**Kick-off memo: rim-driven underwater thruster**

We supply propulsion to builders of small underwater vehicles, diver aids and workboats. They keep losing hub thrusters to fishing line and weed, which wind onto the shaft. They want a rim-driven thruster, with no shaft or hub, that bolts to the strut they already use. We expect to sell 300 a year.

**Performance**
- 7 kgf of static thrust, equal ahead and astern, held for two hours in the sea.
- 24 V DC, under 30 A and no more than 600 W.
- The customer's three-phase driver stays in the vehicle. It has no sensor inputs and stops at 3,500 rpm.
- Snags and collisions put up to 350 N on the impeller along the duct, either way, and starts and reversals up to 2 N m on the rotor.
- A clear way at least 14 mm across through the centre.

**Environment**
- Seawater to 200 m, IP68. Sand and silt are normal; customers rinse after use.

**Fit**
- Duct no more than 135 mm across and 115 mm long. Mounting face no more than 85 mm from the duct's axis.
- No more than 2.5 kg in air, with cable.
- The strut's foot is a flat hexagon, 27.5 mm across flats and 38 mm from point to point along the duct. It has eight M4 screws, which reach 6 mm into the thruster: two at ±12 mm along the duct, two at ±9.25 mm across it, and four at ±8 by ±8 mm.
- The cable leaves through the middle of the foot. It may be up to 8 mm thick and needs at least 0.8 m free, with no plug.

**Service**
- Customers must be able to change damaged blades in their own workshop with hand tools, leaving the motor as it is.

**Cost**
- €1,200 to build at 300 a year, and no more than €15,000 for tooling.

Processes and suppliers are open.

---

## What the numbers ask of the motor

7 kgf is 69 N. Through a 76 mm throat (0.00454 m²) the jet needs √(69 / (1,025 × 0.00454)) = 3.9 m/s, or 0.5 × 69 × 3.9 = 135 W in the water. Short blades without a hub waste more than that. I estimate 3,000 rpm and 1.2 N m, about 380 W at the rotor; a tank must confirm it. I rate the motor at 1.5 N m, with 2 N m for starts.

The 350 N snag loads the bearings, screws and mount. At 200 m the sea presses with 2 MPa, so any air space or rubbing seal is a liability.

## Keeping the sea out, or letting it in

| Choice | Taken | Alternative, and why it loses |
|---|---|---|
| Motor gap | Flooded; winding and magnets sealed in resin | Dry, with two lip seals: a 1 mm lip at 2 MPa presses with 2 × π × 85 × 1 = 534 N. At friction 0.1 that drags 2.3 N m a seal, more than the motor gives |
| Bearings | Full ceramic ball, 85 × 110 × 13 | Plain polymer: at friction 0.1 and radius 46, 69 N costs 0.3 N m, a fifth of the rated torque, and 350 N costs 1.6 N m |
| Poles | 28 | 14: each pole carries twice the flux, so both iron rings double, which adds 6.6 mm to the diameter |
| Mount | Separate saddle | Boss in one with the housing: its corners reach 76.7 mm from the axis, so the blank grows from about 120 to 154 mm across and most of it becomes chips |
| Blades | Separate impeller | Blades cut in the magnet tube: one bent blade scraps the rotor |

Cost settles the mount. The saddle also covers the cable's seals.

## Building outward from an 80 mm bore

The rotor tube carries a 1.5 mm steel return ring, 2 mm magnets and 1 mm of glass and epoxy, which brings it to 90.6 mm. Then come 0.6 mm of water, 0.8 mm of resin and the core, 93.4 to 107.8 mm. The housing ends at 120 mm. Its 6 mm wall round the core keeps the saddle's tapped holes blind.

From magnet to core is 2.4 mm, so the gap field is about 1.3 × 2 / (2 + 2.4) = 0.59 T.

## Winding for a driver without sensors

The core has 24 teeth, each with ten turns of 0.9 mm wire. Each phase is one wire, tapped in the middle to give two parallel paths of four coils. The whole winding then has four joints: three splices and the star. Three cable cores suffice, because the driver reads the back voltage.

I estimate 0.059 N m an ampere: 25 A gives 1.5 N m, and 34 A gives 2 N m. Two 0.9 mm wires at 25 A carry 20 A/mm², which is high. With 0.038 Ω a phase cold and two phases conducting, the loss is 2 × 25² × 0.038 = 48 W, and about a third more at 100 °C. It leaves through core and housing to the sea, so long runs in air are ruled out.

At 3,500 rpm, 14 pole pairs make 817 Hz, hence 0.35 mm sheet.

## Blades that push equally both ways

Five lens-shaped blades of 125 mm pitch hang inward from a rim and stop at radius 8, leaving 16 mm open. The impeller slides into the tube against a shoulder. Five dogs drive it and an M80 × 1 lock ring clamps it. At 30 N m the clamp is about 30 / (0.2 × 0.08) = 1,900 N, well over 350 N.

The end rings are identical, each with a rounded bell mouth.

## Where 350 N goes

The rotor's flange pushes a bearing against its end ring, held by ten M2 screws. With the snag at a blade's root, 38 mm off the axis, the worst takes 35 × (1 + 2 × 38 / 58) = 81 N, or 39 MPa on 2.07 mm². A4-70 yields at 450 MPa.

On the far side, that snag loads the saddle joint with 350 N × 98 mm = 34 N m. It tips about the saddle's end, with screw pairs 7, 24 and 41 mm away. The far pair takes 34,300 × 41 / 4,612 = 305 N each, or 90 MPa in M2.5.

A blade caught at its tip is worst off at radius 17, where 0.65 of the force bends a 7.7 mm³ section: 350 × 0.65 × 9 / 7.7 = 266 MPa. 6061-T6 is sure of only 240 MPa, so the inner sections must be thicker.

The bearings have zirconia rings and balls, a PEEK cage and PTFE seals that run 0.15 mm clear. A touching lip would rub at 17 m/s. O-rings stop the bearing rings from creeping, and a shim at each end sets 0.2 mm of end play in all.

## Materials and processes at 300 a year

| Pieces | Material | Process, and what it asks |
|---|---|---|
| Housing, end rings, rotor tube, lock ring | 6061-T6 | Turned from tube, milled, anodised; fits allow for the coat |
| Impeller | 6061-T6 | Turned, then milled from both faces, anodised; blades must not overlap |
| Saddle | 6061-T6 | Milled in two set-ups, anodised |
| Gland sleeve | 6061-T6 | Turned from bar, anodised |
| Laminations | M270-35A | Stamped; 18,900 a year justify a die |
| Stop ring, magnet combs | 6061-T6 | Laser-cut from one 1.2 mm sheet, anodised; combs rolled first |
| Return ring halves | DC01 steel | Laser-cut, rolled, nickel plated |
| End insulator, wire guide | Phenolic laminate | Laser-cut; bears soldering |
| Winding fence | PET | Laser-cut, rolled warm |
| Coils | Enamelled copper | Needle-wound on the teeth |
| Shims | 316 stainless | Laser-cut |
| Label and its carrier film | PET | Cut, stuck on |

Bearings, arc magnets, slot liners, O-rings, screws, splices, resins and cable are bought.

## Getting the cable out dry

The cable is 7 mm thick, with three 1.5 mm² cores. A gland sleeve under the saddle carries one O-ring against the housing and another on the jacket. Behind them, 10 mm of jacket sits in the stator's resin, which anchors it. The cores run up a channel behind the core to splices in a bay.

## Assembly and service

1. Thread the cable through saddle and sleeve, lay its cores up the empty housing, and screw the saddle down.
2. Stack, insulate and wind the stator. Slide it in over the cores and solder the splices.
3. Lay in the stop ring, which is the upper bearing's shoulder. It can't be part of the housing, because the stator has to pass. Pot everything in one pour.
4. Bond steel, combs and magnets into the rotor's channel, wrap, cast to size and balance.
5. Fit the lower bearing and end ring. Lower the rotor on a brass guide against the magnets' pull, then fit the upper bearing.
6. Fit impeller, lock ring and upper end ring.

To change the impeller, take off the upper end ring and unscrew the lock ring with a tube key, while a second key holds the tube from below. Magnets and winding stay sealed.

## Check against the brief

| Target | Verdict |
|---|---|
| 7 kgf each way | To be tested |
| 24 V, under 30 A, 600 W | To be tested; about 400 W estimated before iron, cable and driver losses |
| Two hours' running | To be tested for winding heat |
| Driver without sensors, 3,500 rpm | To be tested at 817 Hz |
| 350 N along the duct | Missed by a blade caught at its thin tip, which may stay bent unless its inner sections are thickened; screws and clamp hold by calculation, and the bearings are unproved and to be tested |
| 2 N m | To be tested; 34 A estimated in the winding, which the driver must give with the supply under 30 A |
| 14 mm clear centre | Met, 16 mm |
| 200 m, IP68 | To be tested |
| Sand and silt | To be tested for bearing wear |
| 135 × 115 mm, face within 85 mm | Met: 120.6 mm over the label, 100 mm, 75.5 mm |
| 2.5 kg | Met on an estimate of 2.1 kg |
| Strut's foot | Met; threads 7.5 mm deep |
| Cable up to 8 mm, 0.8 m free | Met: 7 mm, about 1 m, cut off without a plug |
| Blades changed with hand tools | Met, with two special keys that we must supply |
| €1,200, €15,000 tooling | Not costed, and quotes are needed before release; served by the separate saddle, identical end rings, tube stock, shared sheet and a single stamping die |

Weak spots still open:
- The jet may cling to the outlet's bell mouth and lose thrust, above all in a quick start or reversal. The tank test must cover both; if thrust falls short, the end rings' mouths must be reshaped.
- The lock ring leaves a 1.4 mm step on one side only, so the two directions may differ slightly. If they do, the lock ring needs a ramp like the tube's.
- Fine silt passes the bearing seals, hence the rinse.
- Cable and winding are potted together, so a cable cut at the gland costs a stator. We must ask the buyers whether that will do.

design.py (build123d, millimetres) builds the pieces and their assembly, and ends with product, the parts list, where each made piece names the folder of its shop programs. Its other words: bodies: what moves as one, the first standing still; joins: how the copies of a body hold; joints: a tree, each at 0 in the pose drawn; cables: drawn only; order: each copy with the way it comes from, and how far; show: about six seconds of the product at work; stands: false if it is held, hung or bolted down; mounted: what a wall, door or bench holds; part_of: the larger machine; in_place: wound, tied or threaded where it sits; carries: the load of its use; yearly: how many are made in a year; spec: the ratings, loads, sizes and flows of such a product; drives: what moves each axis; tools: tool points with their payload. Part 1 of 2:

FILE: design.py
"""Shaftless rim-driven underwater thruster: 120 mm duct, 80 mm bore, 24 V, 7 kgf each way."""
import functools
from math import atan, atan2, cos, degrees, hypot, pi, radians, sin, sqrt, tan

from build123d import *


# Duct
DUCT_D = 120
DUCT_L = 100
BORE_D = 80
HOUSING_L = 58
RING_L = (DUCT_L - HOUSING_L) / 2
MID = DUCT_L / 2
SEAM_BREAK = 0.2
LEAD_IN = 0.4

# End rings, heights from the seam
BAND_L = 8
LIP_Z, LIP_LAND = 7, 0.8
CREST_D = 103
NOSE_R = 6
SHOULDER_R = 25
BELL_R = 25
RING_SCREWS = 10
RING_PCD = 116
POCKET_W = 4.4
POCKET_Z = 5
RING_HOLE_D = 2.2
M2, M2_PITCH = 2, 0.4
RING_SCREW_L = 8
RING_TAP_L, RING_DRILL_L = 4, 5.2
BUTTON_D, BUTTON_H, BUTTON_KEY = 3.5, 1.3, 1.3  # the trade's M2 button head; ISO 7380 starts above it

# Bearings 61817-2RZ (ISO 15), full ceramic; each outer ring stands 6 out of the housing and pilots its end ring
BEARING_ID, BEARING_OD, BEARING_W, BEARING_CORNER = 85, 110, 13, 1
SEAT_D = BEARING_OD + 0.03  # 110 H7 once anodised
ABUTMENT_D = 104.8  # all four shoulders of the outer rings; the catalogue allows 105
INNER_LAND_D, OUTER_LAND_D = 92.5, 102.5
BALL_D, BALLS = 7, 24
SEAL_T, SEAL_SUNK, SEAL_GAP = 0.6, 0.4, 0.15  # gap seals: at 3,500 rpm a lip would rub at 17 m/s
BEARING_Z = 22  # inner faces from mid-length
END_PLAY = 0.2
SHIM_T, SHIM_OD, SHIM_ID = 0.3, 109.6, 103  # the foil, 0.1 to 0.5 thick, is chosen to set the end play
STOP_T, STOP_OD = 1.2, 109.8  # the upper bearing's shoulder is a ring that follows the stator in
SEAT_Z = BEARING_Z - END_PLAY / 2
STOP_Z = SEAT_Z - STOP_T
SHIM_Z = BEARING_Z + BEARING_W + END_PLAY / 2
RING_SEAT_L = SHIM_Z + SHIM_T - HOUSING_L / 2
GRIP_CORD, GRIP_W, GRIP_DEPTH = 1, 1.3, 0.85  # an O-ring, squeezed 15%, keeps each bearing ring from creeping and slides off under 60 N
JOURNAL_GRIP_Z, RING_GRIP_Z = 24.5, 3.2  # on the rotor from mid-length, in the end ring from the seam

# Stator: 24 tipped teeth, needle-wound with ten turns each, one wire a phase, and potted
SLOTS = 24
SHEETS, SHEET_T = 63, 0.35
STACK_L = SHEETS * SHEET_T
CORE_SEAT_D, LEDGE_D = 108, 106.4  # a 6 mm wall keeps the saddle's tapped holes blind
CORE_OD, CORE_ID = 107.8, 93.4
SLOT_OD, SLOT_CORNER, SLOT_MOUTH = 104.2, 0.3, 2.8
TOOTH_W, TIP_X = 3.2, 47.5
INSULATOR_T, INSULATOR_OD = 1, 106
LINER_T, LINER_L = 0.15, 23
WIRE_D, WIRE_PITCH, LAYER_TURNS = 0.9, 1, (4, 4, 2)  # the pitch is the wire over its enamel
COIL_X, COIL_Y, COIL_Z = 48.2, 2.3, 11.2  # the turn nearest the bore, the first layer, and where the end turns begin
LAYER_LIFT = 0.5  # where the wire climbs from layer to layer
START_Z, FINISH_Z = 12.2, 15.5
SADDLE_ANGLE = -90
FIRST_TOOTH = SADDLE_ANGLE + 180 / SLOTS

# Wiring: the wire crosses from coil to coil in a gutter between the coils and a fence, each phase on its own level
FENCE_ID, FENCE_T, FENCE_H, FENCE_ARC = 106.1, 0.5, 6, 345
FENCE_OD = FENCE_ID + 2 * FENCE_T
GUTTER_R, GUTTER_LEVELS, GUTTER_RAMP = 52.4, 5, 7
GUTTER_Z = STACK_L / 2 + INSULATOR_T + WIRE_PITCH / 2
SPLICE_D, SPLICE_ID, SPLICE_L, SPLICE_PITCH, SPLICE_Y = 3, 2.6, 4, 3.9, 55.3
SPLICE_Z = STACK_L / 2 + INSULATOR_T
LUG_PLAY, LUG_HOLE_D = 0.3, 2.4  # the lug's play in the bay, and its holes for the cable's cores
STAR_W, STAR_H, STAR_L, STAR_WALL, STAR_R = 2.5, 3.5, 3, 0.25, 51.75

# Potting: 3.5 of resin or more lies between copper and the wet ends, and 1.1 or more of resin and fence between copper and the housing
POTTING_SKIN, POTTING_L, SLOT_RESIN_W = 0.8, 43, 2.6
POTTING_ID = CORE_ID - 2 * POTTING_SKIN
KEY_D, KEY_Z, KEY_W, BAY_KEY = 110, 18.9, 0.9, 0.6  # a groove at each end: as the resin shrinks it draws tight on their inner flanks
BAY_W, BAY_CORNER, BAY_Y, BAY_Z = 13.4, 3, 58.1, 10  # open to the upper face; it takes the three splices and clocks the stator
CHANNEL_Y, CHANNEL_Z = 56.5, 0  # the bay runs on, shallower, to the lead hole, so that the stator slides past the cable's cores

# Rotor: one tube carries both journals. Return ring and 28 magnets lie in a channel round it, under 1 mm of glass and epoxy
ROTOR_L, ROTOR_BREAK = 71, 0.3
JOURNAL_PLAY = 0.05  # 0.035 once anodised
CHANNEL_D, CHANNEL_L = 81.2, 26.4
REBATE_D, WRAP_L, WRAP_T = 87, 33, 1  # the wrap runs on over a rebate at each end, and shrinks tight on it
GLUE = 0.1  # under the return ring and under the magnets
RETURN_T, RETURN_L, RETURN_ARC = 1.5, 26, 179.5
RETURN_ID = CHANNEL_D + 2 * GLUE
RETURN_OD = RETURN_ID + 2 * RETURN_T
POLES = 28
MAGNET_T, MAGNET_L, MAGNET_ARC = 2, 22, 10.5
MAGNET_ID = RETURN_OD + 2 * GLUE
MAGNET_OD = MAGNET_ID + 2 * MAGNET_T
ROTOR_D = MAGNET_OD + 2 * WRAP_T
COMB_T, COMB_L, COMB_ARC, FINGER_L, FINGER_W = 1.2, 2, 178, 1.5, 1.4
COMB_OD = MAGNET_ID + 2 * COMB_T

# Impeller: it slides into the tube up to a shoulder, five dogs drive it, and a lock ring clamps it, so that it can be changed
THROAT_D, RAMP_Z = 76, (-11, -21)
IMPELLER_SEAT_D, IMPELLER_PLAY, IMPELLER_L = 78.6, 0.06, 18  # 0.03 of play once anodised
IMPELLER_D, IMPELLER_BREAK = IMPELLER_SEAT_D - IMPELLER_PLAY, 0.3
NOTCH_D, NOTCH_PCD, DOG_PLAY, DOG_H = 6, 72.5, 0.2, 1.5
M80, M80_PITCH, THREAD_Z = 80, 1, (16.5, 22)  # M80 x 1 (DIN 13-5), 6H/6e before anodising
RELIEF_D, RELIEF_W = 80.2, 2
LOCK_PILOT_D, LOCK_PILOT_L, LOCK_CHAMFER = 78.4, 6, 0.6
LOCK_L = THREAD_Z[1] - IMPELLER_L / 2
LOCK_SLOTS, LOCK_SLOT_W, LOCK_SLOT_H = 4, 5, 1.5

# Blades: lens sections, so that thrust is equal both ways
BLADES = 5
BLADE_PITCH = 125
BLADE_EDGE_R = 0.25
BLADE_ROWS = [(8, 5, 1.0), (10, 9, 1.5), (13, 13, 1.9), (17, 17.5, 2.3), (22, 23, 2.8), (28, 29, 3.4), (34, 34, 4.1), (39, 37, 4.6)]  # radius, chord, thickness

# Saddle, from the duct's axis; it faces -y
SADDLE_L, SADDLE_W = 48, 43
SADDLE_END_ANGLE = 33
CROWN_Y, FLANK_R = 66, 15
BOSS_Y, BOSS_W, BOSS_L = 75.5, 27.5, 38
BOSS_ANGLE, BOSS_CORNER, BOSS_BREAK = 40, 2.5, 0.3
M4, M4_PITCH = 4, 0.7  # eight holes take the vehicle's strut
MOUNT_ALONG, MOUNT_DIAGONAL, MOUNT_ACROSS = 12, 8, 9.25
MOUNT_TAP_L, MOUNT_DRILL_L = 7.5, 9
RECESS_D, RECESS_L, CABLE_HOLE_D = 11.5, 1, 8
M25, M25_PITCH = 2.5, 0.45
CROWN_SCREW_X, CROWN_SCREW_Z, CROWN_SEAT_Y = 9, 17, 63.4
FLANK_SCREW_X, FLANK_SEAT_Y = 17.25, 59.7
CROWN_SCREW_L, FLANK_SCREW_L = 8, 6
SADDLE_HOLE_D, SADDLE_CBORE_D = 2.7, 5
SADDLE_TAP_PAST, SADDLE_DRILL_PAST = 0.7, 1.4  # beyond the screw's tip
DRILL_POINT = 140

# Cable entry: the gland sleeve pilots the saddle, seals on the housing and on the jacket, and holds the resin that anchors the cable
GLAND_D, NOSE_D, GLAND_PLAY, GLAND_END_PLAY = 18, 12, 0.06, 0.1
GLAND_FLOOR_Y, GLAND_FLANGE_Y, GLAND_NOSE_Y = 57.5, 62.5, 73.4
GLAND_BORE_D, GLAND_THROAT_D, GLAND_THROAT_L = 10, 7.4, 0.8
LEAD_HOLE_D = 12
ORING_ID, ORING_CORD, ORING_GAP = 14, 1.5, 1.15  # a face seal, squeezed 23%
CABLE_RING_ID, CABLE_RING_CORD, CABLE_RING_ROOM = 6.8, 1.9, 2.5  # JIS P7, squeezed 21% between jacket and bore; it fills 76% of its room
RESIN_Y = GLAND_NOSE_Y - CABLE_RING_ROOM - GLAND_THROAT_L
JACKET_Y = 60  # the jacket, roughened and primed, runs 10 into the resin
CORE_D, CORE_R, CORE_FAN = 2.2, 1.3, 2.8  # thin-walled cores of 1.5 mm2

# Label on its clear carrier film; angles from the saddle
LABEL_T = 0.3
LABEL_ANGLE = 46
FILM_W, FILM_L, FILM_CORNER = 42, 47, 4
LABEL_W, LABEL_L, LABEL_CORNER = 36, 41, 0.5

# Cable, coiled and tied
CABLE_D = 7
HANK_CENTRE, HANK_SWING, HANK_TILT = (32, -111, 34), -5, 121.5
HANK_R, HANK_PITCH, HANK_START, HANK_TURNS = 37.5, 7.2, 104, 3.625
CABLE_BEND = [((4, -87, 52), (5.5, -8.5, 2.5)), ((12, -95, 56), (7.5, -4.5, 4)), ((36.5, -101, 69), (9, -1, 1.5)), ((63, -98, 60.5), (7, 3, -7.5))]  # behind the coil, R21 at least
LONG_TIES, SHORT_TIES = (0.078, 0.305, 0.605), (0.862, 0.888)  # turns from the cut end
TIE_W, TIE_T, TIE_HEAD = 1.8, 0.7, 3

RING_ANGLES = [360 / RING_SCREWS * k for k in range(RING_SCREWS)]
MOUNT_HOLES = ([(0, s * MOUNT_ALONG) for s in (1, -1)] + [(s * MOUNT_ACROSS, 0) for s in (1, -1)]
               + [(s * MOUNT_DIAGONAL, t * MOUNT_DIAGONAL) for s in (1, -1) for t in (1, -1)])
CROWN_SCREWS = [(s * CROWN_SCREW_X, t * CROWN_SCREW_Z, CROWN_SEAT_Y, CROWN_SCREW_L) for s in (1, -1) for t in (1, -1)]
FLANK_SCREWS = [(s * FLANK_SCREW_X, 0, FLANK_SEAT_Y, FLANK_SCREW_L) for s in (1, -1)]
SPLICE_PLACES = [(k * SPLICE_PITCH, -SPLICE_Y) for k in (-1, 0, 1)]
CORE_WAY = [(-60, -2.6), (-56.5, -1.6), (-53, 2), (-53, 6), (-56.5, 6), (-57.5, 3.2), (-60, 2)]  # y, z of the cores' way through the resin
UP = (Align.CENTER, Align.CENTER, Align.MIN)
DOWN = (Align.CENTER, Align.CENTER, Align.MAX)


def polar(r, angle, z=0):
    return Vector(r * cos(radians(angle)), r * sin(radians(angle)), z)


def side(y):
    """The plane square to the saddle's axis, y from the duct's axis."""
    return Plane.XZ.offset(y)


def section(points):
    """A closed (radius, z) outline to revolve."""
    with BuildSketch(Plane.XZ) as outline:
        Polygon(*points, align=None)
    return outline.sketch


def annulus(outside, inside, z=0):
    with BuildSketch(Plane.XY.offset(z)) as ring:
        Circle(outside / 2)
        Circle(inside / 2, mode=Mode.SUBTRACT)
    return ring.sketch


def sector(outside, inside, start, end):
    """Part of a ring, from one angle to the other."""
    with BuildSketch(mode=Mode.PRIVATE) as arc:
        add(annulus(outside, inside))
        Polygon((0, 0), polar(DUCT_D, start), polar(DUCT_D, end), align=None, mode=Mode.INTERSECT)
    return arc.sketch


def blind_hole(d, tapped, core, drilled, angle=DRILL_POINT):
    """A tapped hole down from z = 0: the thread, the tap drill below it and the drill's point."""
    point = core / 2 * tan(radians(90 - angle / 2))
    with BuildPart(mode=Mode.PRIVATE) as hole:
        revolve(section([(0, 0), (d / 2, 0), (d / 2, -tapped), (core / 2, -tapped), (core / 2, -drilled), (0, -drilled - point)]), Axis.Z)
    return hole.part


def nose_blend(start, radius, hand):
    """Centre of the arc from start that runs into the end ring's nose, and the point where it does."""
    nose, start = Vector(CREST_D / 2, RING_L - NOSE_R), Vector(start)
    span = (nose - start).length
    along = (radius ** 2 - (radius - NOSE_R) ** 2 + span ** 2) / (2 * span)
    way = (nose - start) / span
    centre = start + way * along + Vector(-way.Y, way.X) * hand * sqrt(radius ** 2 - along ** 2)
    touch = centre + (nose - centre).normalized() * radius
    return (centre.X, centre.Y), (touch.X, touch.Y)


def saddle_outline():
    """The saddle across the duct: a flat crown and two convex flanks, (x, distance from the axis)."""
    return (BOSS_W / 2, CROWN_Y), (SADDLE_W / 2, sqrt((DUCT_D / 2) ** 2 - (SADDLE_W / 2) ** 2))


def boss_corners():
    shoulder = BOSS_L / 2 - BOSS_W / 2 * tan(radians(BOSS_ANGLE))
    return [(0, BOSS_L / 2), (-BOSS_W / 2, shoulder), (-BOSS_W / 2, -shoulder), (0, -BOSS_L / 2), (BOSS_W / 2, -shoulder), (BOSS_W / 2, shoulder)]


def bay(floor_y, grow=0, z=0):
    """The outline of a recess in the housing's bore, behind the saddle."""
    with BuildSketch(Plane.XY.offset(z), mode=Mode.PRIVATE) as outline:
        with Locations((0, -floor_y - grow)):
            RectangleRounded(BAY_W + 2 * grow, 3 * BAY_CORNER, BAY_CORNER, align=(Align.CENTER, Align.MIN))
    return outline.sketch


def recesses(top):
    """The bay, the channel below it and both key grooves."""
    with BuildPart(mode=Mode.PRIVATE) as room:
        extrude(bay(BAY_Y, z=BAY_Z), top - BAY_Z)
        extrude(bay(CHANNEL_Y, z=CHANNEL_Z), BAY_Z - CHANNEL_Z)
        extrude(bay(BAY_Y, BAY_KEY, KEY_Z), KEY_W)
        for z in (KEY_Z, -KEY_Z - KEY_W):
            extrude(annulus(KEY_D, SLOT_OD, z), KEY_W)
    return room.part


def stator_seat():
    """The housing's bore from the stop ring's step down to the lower shoulder."""
    core, ledge, key = CORE_SEAT_D / 2, LEDGE_D / 2, -KEY_Z - KEY_W
    return [(core + SEAM_BREAK, STOP_Z), (core, STOP_Z - 2 * SEAM_BREAK), (core, -STACK_L / 2), (ledge, -STACK_L / 2), (ledge, key), (ABUTMENT_D / 2, key)]


def make_housing():
    r, seat, end = DUCT_D / 2, SEAT_D / 2, HOUSING_L / 2
    with BuildPart() as housing:
        revolve(section([
            (r, end - SEAM_BREAK), (r - SEAM_BREAK, end), (seat + LEAD_IN, end), (seat, end - LEAD_IN), (seat, STOP_Z), *stator_seat(),
            (ABUTMENT_D / 2, -SEAT_Z), (seat, -SEAT_Z), (seat, LEAD_IN - end), (seat + LEAD_IN, -end), (r - SEAM_BREAK, -end), (r, SEAM_BREAK - end)]), Axis.Z)
        ring_tap = blind_hole(M2, RING_TAP_L, M2 - M2_PITCH, RING_DRILL_L)
        for face in (Plane.XY.offset(end), Plane.YX.offset(end).rotated((0, 0, 90))):
            with Locations(face), PolarLocations(RING_PCD / 2, RING_SCREWS):
                add(ring_tap, mode=Mode.SUBTRACT)
        for x, z, seat_y, length in CROWN_SCREWS + FLANK_SCREWS:
            with Locations(side(seat_y)), Locations((x, z)):
                add(blind_hole(M25, length + SADDLE_TAP_PAST, M25 - M25_PITCH, length + SADDLE_DRILL_PAST, 180), mode=Mode.SUBTRACT)
        add(recesses(end), mode=Mode.SUBTRACT)
        with Locations(side(GLAND_FLOOR_Y)):
            Cylinder(GLAND_D / 2, r - GLAND_FLOOR_Y + 1, align=UP, mode=Mode.SUBTRACT)
            Cylinder(LEAD_HOLE_D / 2, GLAND_FLOOR_Y - CORE_ID / 2, align=DOWN, mode=Mode.SUBTRACT)
    return housing.part


def make_end_ring():
    r, seat, bore = DUCT_D / 2, SEAT_D / 2, BORE_D / 2
    crease, lip = (r, BAND_L), (bore, LIP_Z + LIP_LAND)
    outer, inner = nose_blend(crease, SHOULDER_R, 1)[1], nose_blend(lip, BELL_R, -1)[1]
    with BuildPart() as ring:
        with BuildSketch(Plane.XZ):
            with BuildLine():
                Polyline(lip, (bore, LIP_Z), (ABUTMENT_D / 2, LIP_Z), (ABUTMENT_D / 2, RING_SEAT_L), (seat, RING_SEAT_L),
                         (seat, LEAD_IN), (seat + LEAD_IN, 0), (r - SEAM_BREAK, 0), (r, SEAM_BREAK), crease)
                RadiusArc(crease, outer, -SHOULDER_R)
                ThreePointArc(outer, (CREST_D / 2, RING_L), inner)
                RadiusArc(inner, lip, -BELL_R)
            make_face()
        revolve(axis=Axis.Z)
        with Locations((0, 0, RING_GRIP_Z)):
            Cylinder(BEARING_OD / 2 + GRIP_DEPTH, GRIP_W, mode=Mode.SUBTRACT)
        with BuildSketch(Plane.XY.offset(POCKET_Z)):
            with PolarLocations(RING_PCD / 2 + POCKET_W / 2, RING_SCREWS):
                SlotCenterToCenter(POCKET_W, POCKET_W)
        extrude(amount=RING_L, mode=Mode.SUBTRACT)
        with Locations((0, 0, POCKET_Z)), PolarLocations(RING_PCD / 2, RING_SCREWS):
            Hole(RING_HOLE_D / 2, POCKET_Z)
    return ring.part


def make_saddle():
    r = DUCT_D / 2
    (crown_x, _), (edge_x, edge_y) = saddle_outline()
    taper = tan(radians(SADDLE_END_ANGLE))
    with BuildPart() as saddle:
        with BuildSketch():
            with BuildLine():
                Line((-crown_x, -CROWN_Y), (crown_x, -CROWN_Y))
                RadiusArc((crown_x, -CROWN_Y), (edge_x, -edge_y), -FLANK_R)
                ThreePointArc((edge_x, -edge_y), (0, -r), (-edge_x, -edge_y))
                RadiusArc((-edge_x, -edge_y), (-crown_x, -CROWN_Y), -FLANK_R)
            make_face()
        extrude(amount=SADDLE_L / 2 + 1, both=True)
        # Both ends are cones about the duct's axis
        ends = [(radius, SADDLE_L / 2 - (radius - r) * taper) for radius in (r - 1, BOSS_Y)]
        revolve(section([*ends, *[(radius, -z) for radius, z in ends[::-1]]]), Axis.Z, mode=Mode.INTERSECT)
        with BuildSketch(side(CROWN_Y)) as hexagon:
            Polygon(*boss_corners(), align=None)
            fillet(hexagon.vertices(), BOSS_CORNER)
        extrude(amount=BOSS_Y - CROWN_Y)
        with Locations(side(BOSS_Y)):
            CounterBoreHole(CABLE_HOLE_D / 2, RECESS_D / 2, RECESS_L)
        cable_edge = saddle.edges().filter_by(GeomType.CIRCLE).sort_by_distance((0, RECESS_L - BOSS_Y, 0))[0]
        chamfer([*saddle.faces().sort_by(Axis.Y)[0].edges(), cable_edge], BOSS_BREAK)
        with Locations(side(BOSS_Y)), Locations(*MOUNT_HOLES):
            add(blind_hole(M4, MOUNT_TAP_L, M4 - M4_PITCH, MOUNT_DRILL_L), mode=Mode.SUBTRACT)
        for d, y in ((NOSE_D, GLAND_NOSE_Y), (GLAND_D, GLAND_FLANGE_Y)):
            with Locations(side(y + GLAND_END_PLAY)):
                Cylinder(d / 2, y - edge_y, align=DOWN, mode=Mode.SUBTRACT)
        for x, z, seat_y, _ in CROWN_SCREWS + FLANK_SCREWS:
            with Locations(side(CROWN_Y)), Locations((x, z)):
                CounterBoreHole(SADDLE_HOLE_D / 2, SADDLE_CBORE_D / 2, CROWN_Y - seat_y, CROWN_Y - edge_y)
    return saddle.part


def gland_outline():
    flange, nose = GLAND_FLANGE_Y - GLAND_FLOOR_Y, GLAND_NOSE_Y - GLAND_FLOOR_Y
    big, small = (GLAND_D - GLAND_PLAY) / 2, (NOSE_D - GLAND_PLAY) / 2
    return flange, nose, big, small


def make_gland_sleeve():
    flange, nose, big, small = gland_outline()
    bore, throat, ring, resin = GLAND_BORE_D / 2, GLAND_THROAT_D / 2, nose - CABLE_RING_ROOM, RESIN_Y - GLAND_FLOOR_Y
    with BuildPart() as sleeve:
        revolve(section([
            (bore, 0), (ORING_ID / 2, 0), (ORING_ID / 2, ORING_GAP), (big - SEAM_BREAK, ORING_GAP), (big, ORING_GAP + SEAM_BREAK),
            (big, flange - LEAD_IN), (big - LEAD_IN, flange), (small, flange), (small, nose - LEAD_IN), (small - LEAD_IN, nose),
            (bore + SEAM_BREAK, nose), (bore, nose - LEAD_IN), (bore, ring), (throat, ring), (throat, resin), (bore, resin)]), Axis.Z)
    return sleeve.part


def slot(inset=0):
    """The winding's room behind the tips, between tooth 0, which lies on +x, and the next."""
    with BuildSketch(mode=Mode.PRIVATE) as room:
        add(sector(SLOT_OD - 2 * inset, CORE_ID, 0, 360 / SLOTS))
        RegularPolygon(TIP_X + inset, SLOTS, major_radius=False, rotation=180 / SLOTS, mode=Mode.SUBTRACT)
        with PolarLocations(SLOT_OD / 2, 2, angular_range=2 * 360 / SLOTS):
            Rectangle(SLOT_OD / 2, TOOTH_W + 2 * inset, mode=Mode.SUBTRACT)
        fillet(room.vertices().filter_by(lambda v: abs(degrees(atan2(v.Y, v.X)) - 180 / SLOTS) > 1), SLOT_CORNER - inset)
    return room.sketch


def slot_mouth():
    with BuildSketch(mode=Mode.PRIVATE) as mouth:
        with PolarLocations(TIP_X, 1, start_angle=180 / SLOTS):
            Rectangle(SLOT_OD / 2 - TIP_X, SLOT_MOUTH)
    return mouth.sketch


@functools.cache
def core_bore():
    with BuildSketch(mode=Mode.PRIVATE) as bore:
        Circle(CORE_ID / 2)
        with PolarLocations(0, SLOTS):
            add(slot())
            add(slot_mouth())
    return bore.sketch


def make_lamination():
    with BuildPart() as sheet:
        with BuildSketch():
            Circle(CORE_OD / 2)
            add(core_bore(), mode=Mode.SUBTRACT)
        extrude(amount=SHEET_T)
    return sheet.part


def make_end_insulator():
    with BuildPart() as plate:
        with BuildSketch():
            Circle(INSULATOR_OD / 2)
            add(core_bore(), mode=Mode.SUBTRACT)
        extrude(amount=INSULATOR_T)
    return plate.part


def lug(z):
    """The outline of the wire guide's lug, which lies in the bay."""
    with BuildSketch(Plane.XY.offset(z), mode=Mode.PRIVATE) as outline:
        add(bay(BAY_Y, -LUG_PLAY))
        Circle(SLOT_OD / 2, mode=Mode.SUBTRACT)
    return outline.sketch


def make_wire_guide():
    """The upper end insulator. Its lug clocks the stator and leads the cable's cores up to their splices, which stand free on it; the laminate is a thermoset, and bears the soldering."""
    with BuildPart() as guide:
        with BuildSketch():
            Circle(INSULATOR_OD / 2)
            add(bay(BAY_Y, -LUG_PLAY))
            with Locations(Rot(0, 0, FIRST_TOOTH)):
                add(core_bore(), mode=Mode.SUBTRACT)
            with Locations(*SPLICE_PLACES):
                Circle(LUG_HOLE_D / 2, mode=Mode.SUBTRACT)
        extrude(amount=INSULATOR_T)
    return guide.part


def make_winding_fence():
    """A band of polyester film round the wire guide's rim keeps the crossovers from the housing. It is open at the lug."""
    with BuildPart() as fence:
        with BuildSketch():
            add(annulus(FENCE_OD, FENCE_ID))
            Polygon((0, 0), *[polar(DUCT_D, -90 + k * FENCE_ARC / 2) for k in (1, -1)], align=None, mode=Mode.SUBTRACT)
        extrude(amount=FENCE_H / 2, both=True)
    return fence.part


def make_slot_liner():
    """Aramid paper along the floor and both flanks of a slot, and behind the tips."""
    with BuildPart() as liner:
        with BuildSketch():
            add(slot())
            add(slot(LINER_T), mode=Mode.SUBTRACT)
            add(slot_mouth(), mode=Mode.SUBTRACT)
        extrude(amount=LINER_L / 2, both=True)
    return liner.part


def coil_legs():
    """The legs of a coil in the order of winding: x, y and the z at which each turns. The layers run in, out and in again."""
    rows = [COIL_X + k * WIRE_PITCH for k in range(LAYER_TURNS[0])]
    turns = [(x, layer) for layer, count in enumerate(LAYER_TURNS) for x in rows[::1 if layer % 2 else -1][:count]]
    tops = [COIL_Z + LAYER_LIFT * (a + b) for (_, a), (_, b) in zip(turns, turns[1:])] + [FINISH_Z]
    return [(x, way * (COIL_Y + layer * WIRE_PITCH), z) for (x, layer), top in zip(turns, tops) for way, z in ((1, -COIL_Z), (-1, top))]


@functools.cache
def make_coil():
    legs, z = coil_legs(), START_Z
    with BuildPart(mode=Mode.PRIVATE) as coil:
        with BuildLine() as wire:
            for (x, y, turn), following in zip(legs, [*legs[1:], None]):
                leg = Line((x, y, z), (x, y, turn))
                if following:
                    TangentArc(leg @ 1, (*following[:2], turn), tangent=leg % 1)
                z = turn
        with BuildSketch(Plane((*legs[0][:2], START_Z))):
            Circle(WIRE_D / 2)
        sweep(path=wire.wire())
    return coil.part


def make_reverse_coil():
    """The same coil, wound the other way round its tooth."""
    with BuildPart() as coil:
        add(make_coil())
        mirror(about=Plane.XZ, mode=Mode.REPLACE)
    return coil.part


def coil_room():
    half_w = COIL_Y + (len(LAYER_TURNS) - 0.5) * WIRE_PITCH
    lift = 2 * (len(LAYER_TURNS) - 1) * LAYER_LIFT
    with BuildPart(mode=Mode.PRIVATE) as room:
        with BuildSketch(Plane.YZ.offset(COIL_X - WIRE_PITCH / 2)):
            with Locations((0, lift / 2)):
                SlotCenterToCenter(2 * COIL_Z + lift, 2 * half_w, rotation=90)
        extrude(amount=LAYER_TURNS[0] * WIRE_PITCH)
    return room.part


def make_stator_potting():
    """One pour: round the winding, into the key grooves and the bay, down the channel and along the cable's jacket."""
    # The resin is cast solid under vacuum; here the room of the coils and the wiring is left empty
    end, core_l, fence_top = POTTING_L / 2, STACK_L + 2 * INSULATOR_T, STACK_L / 2 + FENCE_H
    wires_top = GUTTER_Z + (GUTTER_LEVELS + 0.3) * WIRE_PITCH
    with BuildPart() as resin:
        revolve(section([(POTTING_ID / 2, end), (SEAT_D / 2, end), (SEAT_D / 2, STOP_Z), *stator_seat(), (ABUTMENT_D / 2, -end), (POTTING_ID / 2, -end)]), Axis.Z)
        add(recesses(end))
        with Locations(side(GLAND_FLOOR_Y)):
            Cylinder(LEAD_HOLE_D / 2, GLAND_FLOOR_Y - SLOT_OD / 2, align=DOWN)
            Cylinder(GLAND_BORE_D / 2, RESIN_Y - GLAND_FLOOR_Y, align=UP)
        extrude(annulus(SEAT_D, ABUTMENT_D, STOP_Z), STOP_T, mode=Mode.SUBTRACT)
        extrude(annulus(CORE_SEAT_D, CORE_ID, -STACK_L / 2), STACK_L + INSULATOR_T, mode=Mode.SUBTRACT)
        extrude(annulus(LEDGE_D, CORE_ID, -core_l / 2), INSULATOR_T, mode=Mode.SUBTRACT)
        with PolarLocations((CORE_ID + SLOT_OD) / 4 - 2 * LINER_T, SLOTS, start_angle=SADDLE_ANGLE):
            Box((SLOT_OD - CORE_ID) / 2, SLOT_RESIN_W, core_l)
        with PolarLocations(0, SLOTS, start_angle=FIRST_TOOTH):
            add(coil_room(), mode=Mode.SUBTRACT)
        inside = coil_legs()[-1][0] - WIRE_PITCH / 2
        revolve(section([(inside, core_l / 2), (FENCE_OD / 2, core_l / 2), (FENCE_OD / 2, fence_top), (FENCE_ID / 2, fence_top),
                         (FENCE_ID / 2, wires_top - WIRE_PITCH / 2), (inside, wires_top - WIRE_PITCH / 2)]), Axis.Z, mode=Mode.SUBTRACT)
        extrude(lug(STACK_L / 2), INSULATOR_T, mode=Mode.SUBTRACT)
        with Locations((0, 0, SPLICE_Z)), Locations(*SPLICE_PLACES):
            Cylinder(SPLICE_D / 2, SPLICE_L, align=UP, mode=Mode.SUBTRACT)
        for low, high, inner in ((SPLICE_Z + SPLICE_L, wires_top, GUTTER_R - WIRE_PITCH), (CORE_R, STACK_L / 2, GUTTER_R)):
            with Locations((0, -inner, low)):
                Box(2 * SPLICE_PITCH + CORE_D, SPLICE_Y + CORE_D / 2 - inner, high - low, align=(Align.CENTER, Align.MAX, Align.MIN), mode=Mode.SUBTRACT)
        with BuildSketch(Plane.YZ):
            Polygon(*CORE_WAY, align=None)
        extrude(amount=CORE_FAN + CORE_D / 2, both=True, mode=Mode.SUBTRACT)
        with Locations(side(JACKET_Y)):
            Cylinder(CABLE_D / 2, RESIN_Y - JACKET_Y, align=UP, mode=Mode.SUBTRACT)
    return resin.part


@functools.cache
def blade():
    """One blade along +x, right-handed, of even pitch."""
    with BuildPart(mode=Mode.PRIVATE) as vane:
        for radius, chord, thickness in BLADE_ROWS:
            x, e = chord / 2 - BLADE_EDGE_R, BLADE_EDGE_R
            with BuildSketch(Plane.YZ.offset(radius).rotated((degrees(atan(BLADE_PITCH / (2 * pi * radius))), 0, 0))):
                with BuildLine():
                    for s in (1, -1):
                        ThreePointArc((s * x, s * e), (0, s * thickness / 2), (-s * x, s * e))
                        ThreePointArc((-s * x, s * e), (-s * chord / 2, 0), (-s * x, -s * e))
                make_face()
        loft()
    return vane.part


def make_impeller():
    r, throat, end, edge = IMPELLER_D / 2, THROAT_D / 2, IMPELLER_L / 2, IMPELLER_BREAK
    with BuildPart() as impeller:
        with PolarLocations(0, BLADES):
            add(blade())
        Cylinder((r + throat) / 2, IMPELLER_L, mode=Mode.INTERSECT)
        revolve(section([(throat, -end), (r - edge, -end), (r, 2 * edge - end), (r, end - 2 * edge), (r - edge, end), (throat, end)]), Axis.Z)
        with BuildSketch(Plane.XY.offset(-end)):
            with PolarLocations(NOTCH_PCD / 2, BLADES):
                Circle((NOTCH_D - DOG_PLAY) / 2)
            add(annulus(IMPELLER_D - 2 * edge, THROAT_D), mode=Mode.INTERSECT)
        extrude(amount=-DOG_H)
    return impeller.part


def make_lock_ring():
    """From the impeller's face: a pilot, the thread, and slots for a tube key."""
    r, pilot, throat = M80 / 2, LOCK_PILOT_D / 2, THROAT_D / 2
    with BuildPart() as ring:
        revolve(section([(throat, 0), (pilot - IMPELLER_BREAK, 0), (pilot, IMPELLER_BREAK), (pilot, LOCK_PILOT_L), (r, LOCK_PILOT_L + r - pilot),
                         (r, LOCK_L - LOCK_CHAMFER), (r - LOCK_CHAMFER, LOCK_L), (throat + LOCK_CHAMFER, LOCK_L), (throat, LOCK_L - 3 * LOCK_CHAMFER)]), Axis.Z)
        with Locations((0, 0, LOCK_L)), PolarLocations(pilot, LOCK_SLOTS):
            Box(LOCK_SLOT_W, LOCK_SLOT_W, LOCK_SLOT_H, align=DOWN, mode=Mode.SUBTRACT)
    return ring.part


def channel_outline():
    """From the floor of the magnets' channel over the rebate to the flange."""
    return [(CHANNEL_D / 2, CHANNEL_L / 2), (REBATE_D / 2, CHANNEL_L / 2), (REBATE_D / 2, WRAP_L / 2), (ROTOR_D / 2, WRAP_L / 2)]


def both_ends(outline):
    return [(r, -z) for r, z in outline[::-1]] + outline


def make_rotor_tube():
    """Each flange is a bearing's shoulder, and the land in which the rotor is balanced."""
    journal, bore, seat, end = (BEARING_ID - JOURNAL_PLAY) / 2, BORE_D / 2, IMPELLER_SEAT_D / 2, ROTOR_L / 2
    relief, shoulder = THREAD_Z[0] - RELIEF_W, -IMPELLER_L / 2
    with BuildPart() as tube:
        revolve(section([
            *both_ends([*channel_outline(), (ROTOR_D / 2, BEARING_Z), (journal, BEARING_Z), (journal, end - LEAD_IN), (journal - LEAD_IN, end),
                        (bore + ROTOR_BREAK, end), (bore, end - ROTOR_BREAK)]),
            (bore, THREAD_Z[0]), (RELIEF_D / 2, THREAD_Z[0]), (RELIEF_D / 2, relief), (seat + LEAD_IN, relief), (seat, relief - 2 * LEAD_IN),
            (seat, shoulder), (THROAT_D / 2, shoulder), (THROAT_D / 2, RAMP_Z[0]), (bore, RAMP_Z[1])]), Axis.Z)
        for z in (JOURNAL_GRIP_Z, -JOURNAL_GRIP_Z):
            extrude(annulus(ROTOR_D, BEARING_ID - 2 * GRIP_DEPTH, z), GRIP_W / 2, both=True, mode=Mode.SUBTRACT)
        with Locations((0, 0, shoulder)), PolarLocations(NOTCH_PCD / 2, BLADES):
            Cylinder(NOTCH_D / 2, shoulder - RAMP_Z[1], align=DOWN, mode=Mode.SUBTRACT)
    return tube.part


def half_ring(outside, inside, arc):
    """Just under half a ring, facing -y."""
    with BuildSketch(mode=Mode.PRIVATE) as half:
        add(annulus(outside, inside))
        Polygon((0, 0), *[polar(DUCT_D, -90 + k * arc / 2) for k in (-1, 0, 1)], align=None, mode=Mode.INTERSECT)
    return half.sketch


def make_return_ring_half():
    """Rolled strip. The two halves meet under the middle of a magnet, where no flux crosses."""
    with BuildPart() as half:
        extrude(half_ring(RETURN_OD, RETURN_ID, RETURN_ARC), RETURN_L / 2, both=True)
    return half.part


def make_magnet():
    with BuildPart() as magnet:
        extrude(sector(MAGNET_OD, MAGNET_ID, -MAGNET_ARC / 2, MAGNET_ARC / 2), MAGNET_L / 2, both=True)
    return magnet.part


def comb(outline):
    with BuildPart(mode=Mode.PRIVATE) as ring:
        extrude(outline, COMB_L)
        with BuildSketch():
            with PolarLocations(COMB_OD / 2, POLES, start_angle=180 / POLES):
                Rectangle(3 * MAGNET_T, FINGER_W)
            add(outline, mode=Mode.INTERSECT)
        extrude(amount=-FINGER_L)
    return ring.part


def make_magnet_comb():
    """A toothed strip, rolled to half a ring, against the channel's wall: it spaces the magnets while their glue cures."""
    with BuildPart() as spacer:
        add(comb(half_ring(COMB_OD, MAGNET_ID, COMB_ARC)))
    return spacer.part


def make_magnet_wrap():
    """Glass tape in epoxy fills the channel: it buries steel, magnets and combs, and seals on both rebates."""
    with BuildPart() as wrap:
        revolve(section(both_ends([(MAGNET_ID / 2, CHANNEL_L / 2), *channel_outline()[1:]])), Axis.Z)
        with PolarLocations(0, POLES):
            add(make_magnet(), mode=Mode.SUBTRACT)
        with Locations(Pos(0, 0, MAGNET_L / 2), Rot(0, 180, 0) * Pos(0, 0, MAGNET_L / 2)):
            add(comb(annulus(COMB_OD, CHANNEL_D)), mode=Mode.SUBTRACT)
    return wrap.part


def make_stop_ring():
    with BuildPart() as ring:
        extrude(annulus(STOP_OD, ABUTMENT_D), STOP_T)
    return ring.part


def make_shim():
    with BuildPart() as shim:
        extrude(annulus(SHIM_OD, SHIM_ID), SHIM_T)
    return shim.part


def curved_sheet(radius, width, length, corner):
    """A film rolled to the housing, facing -y."""
    half = degrees(width / DUCT_D)
    with BuildPart() as film:
        extrude(sector(2 * (radius + LABEL_T), 2 * radius, -90 - half, -90 + half), length / 2, both=True)
        fillet(film.edges().filter_by(lambda edge: abs(edge.length - LABEL_T) < 0.01), corner)
    return film.part


def make_label_film():
    return curved_sheet(DUCT_D / 2, FILM_W, FILM_L, FILM_CORNER)


def make_label():
    return curved_sheet(DUCT_D / 2 + LABEL_T, LABEL_W, LABEL_L, LABEL_CORNER)


# Bought parts

def bearing_ring(seat, land):
    with BuildPart(mode=Mode.PRIVATE) as ring:
        extrude(annulus(max(seat, land), min(seat, land)), BEARING_W)
        chamfer(ring.edges().filter_by(GeomType.CIRCLE).filter_by(lambda edge: abs(2 * edge.radius - seat) < 0.01), BEARING_CORNER)
        with Locations((0, 0, BEARING_W / 2)):
            Torus((BEARING_ID + BEARING_OD) / 4, BALL_D / 2 + 0.02, mode=Mode.SUBTRACT)
    return ring.part


def make_bearing_inner():
    # The balls and their cage roll at half speed; here they are one with the inner ring
    pitch_d = (BEARING_ID + BEARING_OD) / 2
    with BuildPart() as ring:
        add(bearing_ring(BEARING_ID, INNER_LAND_D))
        extrude(annulus(pitch_d + 2, pitch_d - 2, BEARING_W / 2 - 2), 4)
        with Locations((0, 0, BEARING_W / 2)), PolarLocations(pitch_d / 2 - 0.1, BALLS):
            Sphere(BALL_D / 2, rotation=(0, 90, 0))
    return ring.part


def make_bearing_outer():
    """A PTFE seal in each side runs just clear of the inner ring, so no lip rubs. It keeps sand out, and passes a trickle of sea that wets the balls and cools the motor."""
    with BuildPart() as ring:
        add(bearing_ring(BEARING_OD, OUTER_LAND_D))
        for z in (SEAL_SUNK, BEARING_W - SEAL_SUNK - SEAL_T):
            extrude(annulus(OUTER_LAND_D + 1, INNER_LAND_D + 2 * SEAL_GAP, z), SEAL_T)
    return ring.part


def make_ring_screw():
    with BuildPart() as screw:
        with BuildSketch(Plane.XZ):
            with BuildLine():
                Polyline((BUTTON_KEY * 0.75, BUTTON_H), (0, BUTTON_H), (0, -RING_SCREW_L), (M2 / 2 - 0.25, -RING_SCREW_L), (M2 / 2, 0.25 - RING_SCREW_L),
                         (M2 / 2, 0), (BUTTON_D / 2, 0), (BUTTON_D / 2, 0.3))
                RadiusArc((BUTTON_D / 2, 0.3), (BUTTON_KEY * 0.75, BUTTON_H), -BUTTON_D / 2)
            make_face()
        revolve(axis=Axis.Z)
        with BuildSketch(Plane.XY.offset(BUTTON_H)):
            RegularPolygon(BUTTON_KEY / 2, 6, major_radius=False)
        extrude(amount=-0.9, mode=Mode.SUBTRACT)
    return screw.part


def make_saddle_screw(length):
    """ISO 4762 M2.5."""
    with BuildPart() as screw:
        revolve(section([(0, -length), (0.95, -length), (M25 / 2, 0.3 - length), (M25 / 2, 0), (2.25, 0), (2.25, 2.25), (2.05, 2.5), (0, 2.5)]), Axis.Z)
        with BuildSketch(Plane.XY.offset(2.5)):
            RegularPolygon(1, 6, major_radius=False)
        extrude(amount=-1.4, mode=Mode.SUBTRACT)
    return screw.part


def make_o_ring(middle_d, cord):
    with BuildPart() as ring:
        Torus(middle_d / 2, cord / 2)
    return ring.part


def make_phase_splice():
    with BuildPart() as splice:
        extrude(annulus(SPLICE_D, SPLICE_ID), SPLICE_L)
    return splice.part


def make_star_splice():
    with BuildPart() as band:
        with BuildSketch(Plane.YZ):
            RectangleRounded(STAR_W, STAR_H, 2 * STAR_WALL)
            offset(amount=-STAR_WALL, mode=Mode.SUBTRACT)
        extrude(amount=STAR_L / 2, both=True)
    return band.part


def make_cable_tie(strands):
    """Round so many turns of the cable, which lie along y."""
    span = (strands - 1) * HANK_PITCH
    with BuildPart() as tie:
        with BuildSketch():
            SlotCenterToCenter(span, CABLE_D + 2 * TIE_T, rotation=90)
            SlotCenterToCenter(span, CABLE_D, rotation=90, mode=Mode.SUBTRACT)
        extrude(amount=TIE_W / 2, both=True)
        with Locations((0, -(span + CABLE_D + TIE_HEAD) / 2, 0)):
            Box(TIE_HEAD, TIE_HEAD - TIE_T, TIE_HEAD)
    return tie.part


# Places
CENTRE = Pos(0, 0, MID)
ENDS = [CENTRE * Rot(0, 180, 0), CENTRE]  # lower, upper
TEETH = [FIRST_TOOTH + 360 / SLOTS * k for k in range(SLOTS)]
# Which way each tooth is wound. The current runs both ways from a splice in the middle of each wire, so the second half is wound against the first
HANDS = [(-1) ** (k // 2 + k % 2 + 2 * k // SLOTS) for k in range(SLOTS)]
HALVES = [Rot(0, 0, 0), Rot(0, 0, 180)]
HANK = Pos(HANK_CENTRE) * Rot(0, 0, HANK_SWING) * Rot(HANK_TILT, 0, 0)


def on_saddle(x, z, y):
    return CENTRE * side(y).location * Pos(x, z)


def on_hank(turns, back=0):
    """A place on the coiled cable, so many turns from its cut end: y along the coil's axis, z toward the cut end."""
    return HANK * Rot(0, 0, HANK_START + 360 * turns) * Pos(HANK_R, 0, -HANK_PITCH * (turns + back)) * Rot(90, 0, 0)


def point(place, way):
    return ["duct", [round(v, 2) for v in Vector(place)], [round(v, 3) for v in Vector(way).normalized()]]


def supply_cable():
    way_in = [((0, -JACKET_Y, MID), (0, -1, 0)), ((0, -GLAND_NOSE_Y, MID), (0, -1, 0)), *CABLE_BEND]
    turns = [k / 8 for k in range(round(8 * HANK_TURNS) + 1)]
    hank = [on_hank(t) for t in sorted({*turns, *[t + 1 for t in LONG_TIES + SHORT_TIES]}, reverse=True)]
    return [point(*p) for p in way_in] + [point(p.position, Plane(p).z_dir + Plane(p).y_dir * HANK_PITCH / (2 * pi * HANK_R)) for p in hank]


def cable_core(phase):
    """Out of the jacket, up the channel behind the core and into its splice; it is bent once, and potted."""
    lay, (x, y) = polar(CORE_R, 150 + 120 * phase), SPLICE_PLACES[phase]
    arc = Edge.make_tangent_arc((lay.X, -JACKET_Y, MID + lay.Y), (0, 1, 0), ((phase - 1) * CORE_FAN, y, MID + lay.Y + JACKET_Y - SPLICE_Y))
    return [point((lay.X, -JACKET_Y - CORE_D, MID + lay.Y), (0, 1, 0)), *[point(arc @ t, arc % t) for t in (0, 1 / 3, 2 / 3, 1)],
            *[point((x, y, MID + z), (0, 0, 1)) for z in (STACK_L / 2, SPLICE_Z + SPLICE_L / 2)]]


def gutter(angle, level, radius=GUTTER_R):
    return point(polar(radius, angle, MID + GUTTER_Z + level * WIRE_PITCH), polar(1, angle + 90))


# Each of the next three gives an angle in the gutter and the wire's points beyond it: way is 1 where it leaves, -1 where it arrives
def at_coil(tooth, way):
    (x, y, _), z, level = (coil_legs()[-1], FINISH_Z, GUTTER_LEVELS - 1) if way > 0 else (coil_legs()[0], START_Z, 0)
    angle = FIRST_TOOTH + 360 / SLOTS * tooth + HANDS[tooth] * degrees(atan2(y, x))
    beyond = angle + way * GUTTER_RAMP / 3
    return beyond, [point(polar(hypot(x, y), angle, MID + z), polar(way, angle, way)), gutter(beyond, level)][::way]


def at_splice(phase, way):
    x, y = SPLICE_PLACES[phase]
    x, top, beyond = x + way * WIRE_D / 2, MID + SPLICE_Z + SPLICE_L, degrees(atan2(y, x)) + way * GUTTER_RAMP / 3
    return beyond, [point((x, y, top - SPLICE_L / 2), (0, 0, way)), point((x, y, top), (0, 0, way)),
                    point((x, y + SPLICE_D / 2, top + 1.3 * WIRE_PITCH), (0, way, 0)), gutter(beyond, GUTTER_LEVELS - 1)][::way]


def at_star(phase, way):
    middle, radius = SADDLE_ANGLE - way * 180, STAR_R + WIRE_PITCH / 2
    beyond = middle + way * degrees(STAR_L / 2 / radius)
    return beyond, [gutter(middle, phase + 1, radius), gutter(beyond, phase + 1, radius)][::way]


def winding(phase):
    """The crossovers of one phase's wire: from the star over four coils to its splice, and over four more back to the star."""
    teeth = [k for k in range(-SLOTS // 2, SLOTS // 2) if k // 2 % 3 == phase]
    stops = [(at_star, phase), *[(at_coil, k) for k in teeth if k < 0], (at_splice, phase), *[(at_coil, k) for k in teeth if k >= 0], (at_star, phase)]
    for (leave, here), (arrive, there) in zip(stops, stops[1:]):
        (first, head), (last, tail) = leave(here, 1), arrive(there, -1)
        run = last - first - 2 * GUTTER_RAMP
        steps = int(run // 12) + 1
        yield head + [gutter(first + GUTTER_RAMP + run * k / steps, phase + 1) for k in range(steps + 1) if run > 2] + tail

if __name__ == "__main__":
    housing, end_ring, saddle, gland_sleeve = make_housing(), make_end_ring(), make_saddle(), make_gland_sleeve()
    lamination, end_insulator, wire_guide, slot_liner = make_lamination(), make_end_insulator(), make_wire_guide(), make_slot_liner()
    coil, reverse_coil, winding_fence, stator_potting = make_coil(), make_reverse_coil(), make_winding_fence(), make_stator_potting()
    rotor_tube, impeller, lock_ring, return_ring_half = make_rotor_tube(), make_impeller(), make_lock_ring(), make_return_ring_half()
    magnet, magnet_comb, magnet_wrap = make_magnet(), make_magnet_comb(), make_magnet_wrap()
    bearing_inner, bearing_outer, shim, stop_ring = make_bearing_inner(), make_bearing_outer(), make_shim(), make_stop_ring()
    ring_screw, crown_screw, flank_screw = make_ring_screw(), make_saddle_screw(CROWN_SCREW_L), make_saddle_screw(FLANK_SCREW_L)
    journal_o_ring, seat_o_ring = make_o_ring(BEARING_ID - GRIP_DEPTH, GRIP_CORD), make_o_ring(BEARING_OD + GRIP_DEPTH, GRIP_CORD)
    o_ring, cable_o_ring = make_o_ring(ORING_ID + ORING_CORD, ORING_CORD), make_o_ring(CABLE_RING_ID + CABLE_RING_CORD, CABLE_RING_CORD)
    phase_splice, star_splice = make_phase_splice(), make_star_splice()
    label_film, label, long_tie, short_tie = make_label_film(), make_label(), make_cable_tie(4), make_cable_tie(3)
    assembly = Compound(children=[
        CENTRE * housing,  # Housing-1
        *[end * Pos(0, 0, HOUSING_L / 2) * end_ring for end in ENDS],  # End ring
        *[end * Pos(polar(RING_PCD / 2, a, HOUSING_L / 2 + POCKET_Z)) * ring_screw for end in ENDS for a in RING_ANGLES],  # Ring screw
        CENTRE * saddle,  # Saddle-1
        *[on_saddle(x, z, y) * crown_screw for x, z, y, _ in CROWN_SCREWS],  # Crown screw
        *[on_saddle(x, z, y) * flank_screw for x, z, y, _ in FLANK_SCREWS],  # Flank screw
        on_saddle(0, 0, GLAND_FLOOR_Y) * gland_sleeve,  # Gland sleeve-1
        on_saddle(0, 0, GLAND_FLOOR_Y + ORING_GAP / 2) * o_ring,  # O-ring-1
        on_saddle(0, 0, GLAND_NOSE_Y - CABLE_RING_ROOM / 2) * cable_o_ring,  # Cable O-ring-1
        *[CENTRE * Pos(0, 0, k * SHEET_T - STACK_L / 2) * Rot(0, 0, FIRST_TOOTH) * lamination for k in range(SHEETS)],  # Lamination
        ENDS[0] * Pos(0, 0, STACK_L / 2) * Rot(0, 0, FIRST_TOOTH) * end_insulator,  # End insulator-1
        CENTRE * Pos(0, 0, STACK_L / 2) * wire_guide,  # Wire guide-1
        CENTRE * Pos(0, 0, (STACK_L + FENCE_H) / 2) * Rot(0, 0, 180) * winding_fence,  # Winding fence-1
        *[CENTRE * Rot(0, 0, a) * slot_liner for a in TEETH],  # Slot liner
        *[CENTRE * Rot(0, 0, a) * coil for a, hand in zip(TEETH, HANDS) if hand > 0],  # Stator coil
        *[CENTRE * Rot(0, 0, a) * reverse_coil for a, hand in zip(TEETH, HANDS) if hand < 0],  # Reverse coil
        *[CENTRE * Pos(x, y, SPLICE_Z) * phase_splice for x, y in SPLICE_PLACES],  # Phase splice
        CENTRE * Pos(0, STAR_R, GUTTER_Z + 2 * WIRE_PITCH) * star_splice,  # Star splice-1
        CENTRE * Pos(0, 0, STOP_Z) * stop_ring,  # Stop ring-1
        CENTRE * stator_potting,  # Stator potting-1
        CENTRE * rotor_tube,  # Rotor tube-1
        CENTRE * impeller,  # Impeller-1
        CENTRE * Pos(0, 0, IMPELLER_L / 2) * lock_ring,  # Lock ring-1
        *[CENTRE * half * return_ring_half for half in HALVES],  # Return ring half
        *[CENTRE * Rot(0, 0, 360 / POLES * k) * magnet for k in range(0, POLES, 2)],  # North magnet
        *[CENTRE * Rot(0, 0, 360 / POLES * k) * magnet for k in range(1, POLES, 2)],  # South magnet
        *[end * half * Pos(0, 0, MAGNET_L / 2) * magnet_comb for half in HALVES for end in ENDS],  # Magnet comb
        CENTRE * magnet_wrap,  # Magnet wrap-1
        *[end * Pos(0, 0, BEARING_Z) * bearing_inner for end in ENDS],  # Bearing inner ring
        *[end * Pos(0, 0, BEARING_Z) * bearing_outer for end in ENDS],  # Bearing outer ring
        *[end * Pos(0, 0, JOURNAL_GRIP_Z) * journal_o_ring for end in ENDS],  # Journal O-ring
        *[end * Pos(0, 0, HOUSING_L / 2 + RING_GRIP_Z) * seat_o_ring for end in ENDS],  # Seat O-ring
        *[end * Pos(0, 0, SHIM_Z) * shim for end in ENDS],  # Shim
        CENTRE * Rot(0, 0, LABEL_ANGLE) * label_film,  # Label film-1
        CENTRE * Rot(0, 0, LABEL_ANGLE) * label,  # Label-1
        *[on_hank(turns, 1.5) * long_tie for turns in LONG_TIES],  # Long cable tie
        *[on_hank(turns, 1) * short_tie for turns in SHORT_TIES],  # Short cable tie
    ])


def copies(piece, count, first=1):
    return [f"{piece}-{k}" for k in range(first, first + count)]


def put(names, way, travel):
    return {"put": [names] if isinstance(names, str) else names, "from": list(way), "travel": travel}


ABOVE, BELOW, FRONT, BACK = (0, 0, 1), (0, 0, -1), (0, -1, 0), (0, 1, 0)
ALUMINIUM = {"material": "aluminium 6061-T6", "finish": "#d2d3d4 anodised aluminium"}
STAINLESS = {"material": "stainless steel 316", "finish": "stainless steel"}
LAMINATE = {"material": "phenolic laminate", "finish": "#8a5a2b plastic"}
RUBBER = {"material": "rubber NBR", "finish": "black rubber"}
LOCKED = "A4-70 with locking patch"  # an adhesive on the thread, which also keeps the sea out of the tapped holes
BEARING = "full ceramic ball bearing 61817-2RZ, 85 x 110 x 13, zirconia, PEEK cage, non-contact PTFE seals, no grease"
MAGNETS = [f"{('North', 'South')[k % 2]} magnet-{k // 2 + 1}" for k in range(POLES)]
MAGNET = f"arc magnet NdFeB N42SH, R{MAGNET_ID / 2:g} x R{MAGNET_OD / 2:g} x {MAGNET_L}, nickel plated"
COILS = copies("Stator coil", SLOTS // 2) + copies("Reverse coil", SLOTS // 2)
ENAMELLED = {"material": "copper", "finish": "copper", "flexible": True}
PHASES = ("red plastic", "yellow plastic", "blue plastic")

product = {
    "name": "Shaftless rim-driven underwater thruster, 120 mm",
    "yearly": 300,
    "pieces": {
        "Housing": {"folder": "housing", **ALUMINIUM},
        "End ring": {"folder": "end_ring", **ALUMINIUM},
        "Saddle": {"folder": "saddle", **ALUMINIUM},
        "Gland sleeve": {"folder": "gland_sleeve", **ALUMINIUM},
        "Impeller": {"folder": "impeller", **ALUMINIUM},
        "Rotor tube": {"folder": "rotor_tube", **ALUMINIUM,
                       "threads": [{"male": False, "d": M80, "pitch": M80_PITCH, "from": [0, 0, THREAD_Z[1]], "to": [0, 0, THREAD_Z[0]]}]},
        "Lock ring": {"folder": "lock_ring", **ALUMINIUM,
                      "threads": [{"male": True, "d": M80, "pitch": M80_PITCH, "from": [0, 0, LOCK_PILOT_L + (M80 - LOCK_PILOT_D) / 2], "to": [0, 0, LOCK_L - LOCK_SLOT_H]}]},
        "Stop ring": {"folder": "stop_ring", **ALUMINIUM},
        "Return ring half": {"folder": "return_ring_half", "material": "steel DC01", "finish": "nickel"},
        "Magnet comb": {"folder": "magnet_comb", **ALUMINIUM},
        "Lamination": {"folder": "lamination", "material": "electrical steel M270-35A", "finish": "steel"},  # the strip has its mill's insulating coat
        "End insulator": {"folder": "end_insulator", **LAMINATE},
        "Wire guide": {"folder": "wire_guide", **LAMINATE},
        "Winding fence": {"folder": "winding_fence", "material": "PET", "finish": "white plastic"},
        "Stator coil": {"folder": "stator_coil", **ENAMELLED},
        "Reverse coil": {"folder": "reverse_coil", **ENAMELLED},
        "Shim": {"folder": "shim", **STAINLESS},
        "Label film": {"folder": "label_film", "material": "PET", "finish": "clear"},
        "Label": {"folder": "label", "material": "PET", "finish": "white plastic"},
        "Slot liner": {"bought": "aramid paper slot liner 0.15 x 23, preformed", "material": "card", "finish": "#eadfb8 plastic", "grams": 0.07},
        "Stator potting": {"bought": "heat-conducting epoxy potting resin", "material": "resin", "finish": "black plastic", "grams": 85},  # bought liquid, and cast round a mandrel that is wrapped in glass cloth
        "North magnet": {"bought": f"{MAGNET}, north outward", "finish": "nickel", "grams": 2.6},
        "South magnet": {"bought": f"{MAGNET}, south outward", "finish": "nickel", "grams": 2.6},
        "Magnet wrap": {"bought": "glass tape band in epoxy resin", "material": "resin", "finish": "#7f8f5a plastic", "grams": 22},  # three plies, then cast to size under vacuum in a mould on the flanges; no fibre is cut
        "Bearing inner ring": {"bought": BEARING, "material": "ceramic", "finish": "#f1eee4 ceramic", "grams": 105},
        "Bearing outer ring": {"bought": BEARING, "material": "ceramic", "finish": "#f1eee4 ceramic", "grams": 94},  # with its two seals
        "Ring screw": {"bought": f"button head socket screw M2x{RING_SCREW_L}, {LOCKED}", **STAINLESS, "grams": 0.25,
                       "threads": [{"male": True, "d": M2, "pitch": M2_PITCH, "from": [0, 0, 0], "to": [0, 0, -RING_SCREW_L]}]},
        "Crown screw": {"bought": f"ISO4762 M2.5x{CROWN_SCREW_L} {LOCKED}", **STAINLESS},
        "Flank screw": {"bought": f"ISO4762 M2.5x{FLANK_SCREW_L} {LOCKED}", **STAINLESS},
        "O-ring": {"bought": "ORING 14x1.5", **RUBBER},
        "Cable O-ring": {"bought": "ORING 6.8x1.9", **RUBBER},
        "Journal O-ring": {"bought": "ORING 83x1", **RUBBER},
        "Seat O-ring": {"bought": "ORING 110x1", **RUBBER},
        "Phase splice": {"bought": "tinned copper solder sleeve 3 x 2.6 x 4", "material": "copper", "finish": "tin"},  # the solder is left out
        "Star splice": {"bought": "tinned copper splice band 3 x 0.25, crimped and soldered", "material": "copper", "finish": "tin"},
        "Long cable tie": {"bought": "nylon cable tie 100 x 1.8, cut off", "material": "PA6", "finish": "black plastic"},  # PA66
        "Short cable tie": {"bought": "nylon cable tie 80 x 1.8, cut off", "material": "PA6", "finish": "black plastic"},  # PA66
    },
    "bodies": {
        "duct": ["Housing-1"],
        "rotor": ["Rotor tube-1", "Impeller-1", "Lock ring-1", "Magnet wrap-1", *copies("Return ring half", 2), *copies("Magnet comb", 4),
                  *copies("Bearing inner ring", 2), *copies("Journal O-ring", 2), *MAGNETS],
    },
    "joins": [
        *[[f"Lamination-{k}", f"Lamination-{k + 1}", "glue"] for k in range(1, SHEETS)],
        *[[name, "Housing-1", "glue"] for name in [*copies("Lamination", SHEETS), "Stop ring-1"]],
        ["End insulator-1", "Lamination-1", "glue"], ["Wire guide-1", f"Lamination-{SHEETS}", "glue"],
        *[[name, "Winding fence-1", "glue"] for name in ["Wire guide-1", "Star splice-1"]],
        *[[name, "Stator potting-1", "glue"] for name in ["Housing-1", "Gland sleeve-1", "Stop ring-1", "End insulator-1", "Wire guide-1"]],
        *[[name, "Stator potting-1", "glue"] for name in ["Winding fence-1", *copies("Phase splice", 3), *COILS]],
        *[[name, "Rotor tube-1", "glue"] for name in [*copies("Return ring half", 2), "Magnet wrap-1"]],
        *[[name, f"Return ring half-{k // 2 + 1}", "glue"] for k, name in enumerate(copies("Magnet comb", 4))],
        *[[name, f"Return ring half-{2 - 2 * k // POLES}", "glue"] for k, name in enumerate(MAGNETS)],
        *[[name, "Magnet wrap-1", "glue"] for name in [*copies("Magnet comb", 4), *MAGNETS]],
        *[[f"Journal O-ring-{k}", name, "press"] for k in (1, 2) for name in ("Rotor tube-1", f"Bearing inner ring-{k}")],  # squeezed rubber, which a hand pushes home
        ["Label film-1", "Housing-1", "glue"], ["Label-1", "Label film-1", "glue"],
    ],
    "joints": [{"name": "rotor", "type": "hinge", "on": "duct", "moves": "rotor", "at": [0, 0, MID], "axis": [0, 0, 1]}],
    # All 24 coils drive all 28 magnets; 3,500 rpm is the driver's limit, below the 3,850 that 24 V would give without load
    "drives": [{"joint": "rotor", "by": ["Stator coil-1", "North magnet-1"], "rated": 1.5, "peak": 2, "speed": 3500 * 6, "brake": False}],
    "tools": [{"on": "Impeller-1", "at": [0, 0, MID], "payload_kg": 7}],  # 7 kgf of thrust, not a weight that it carries
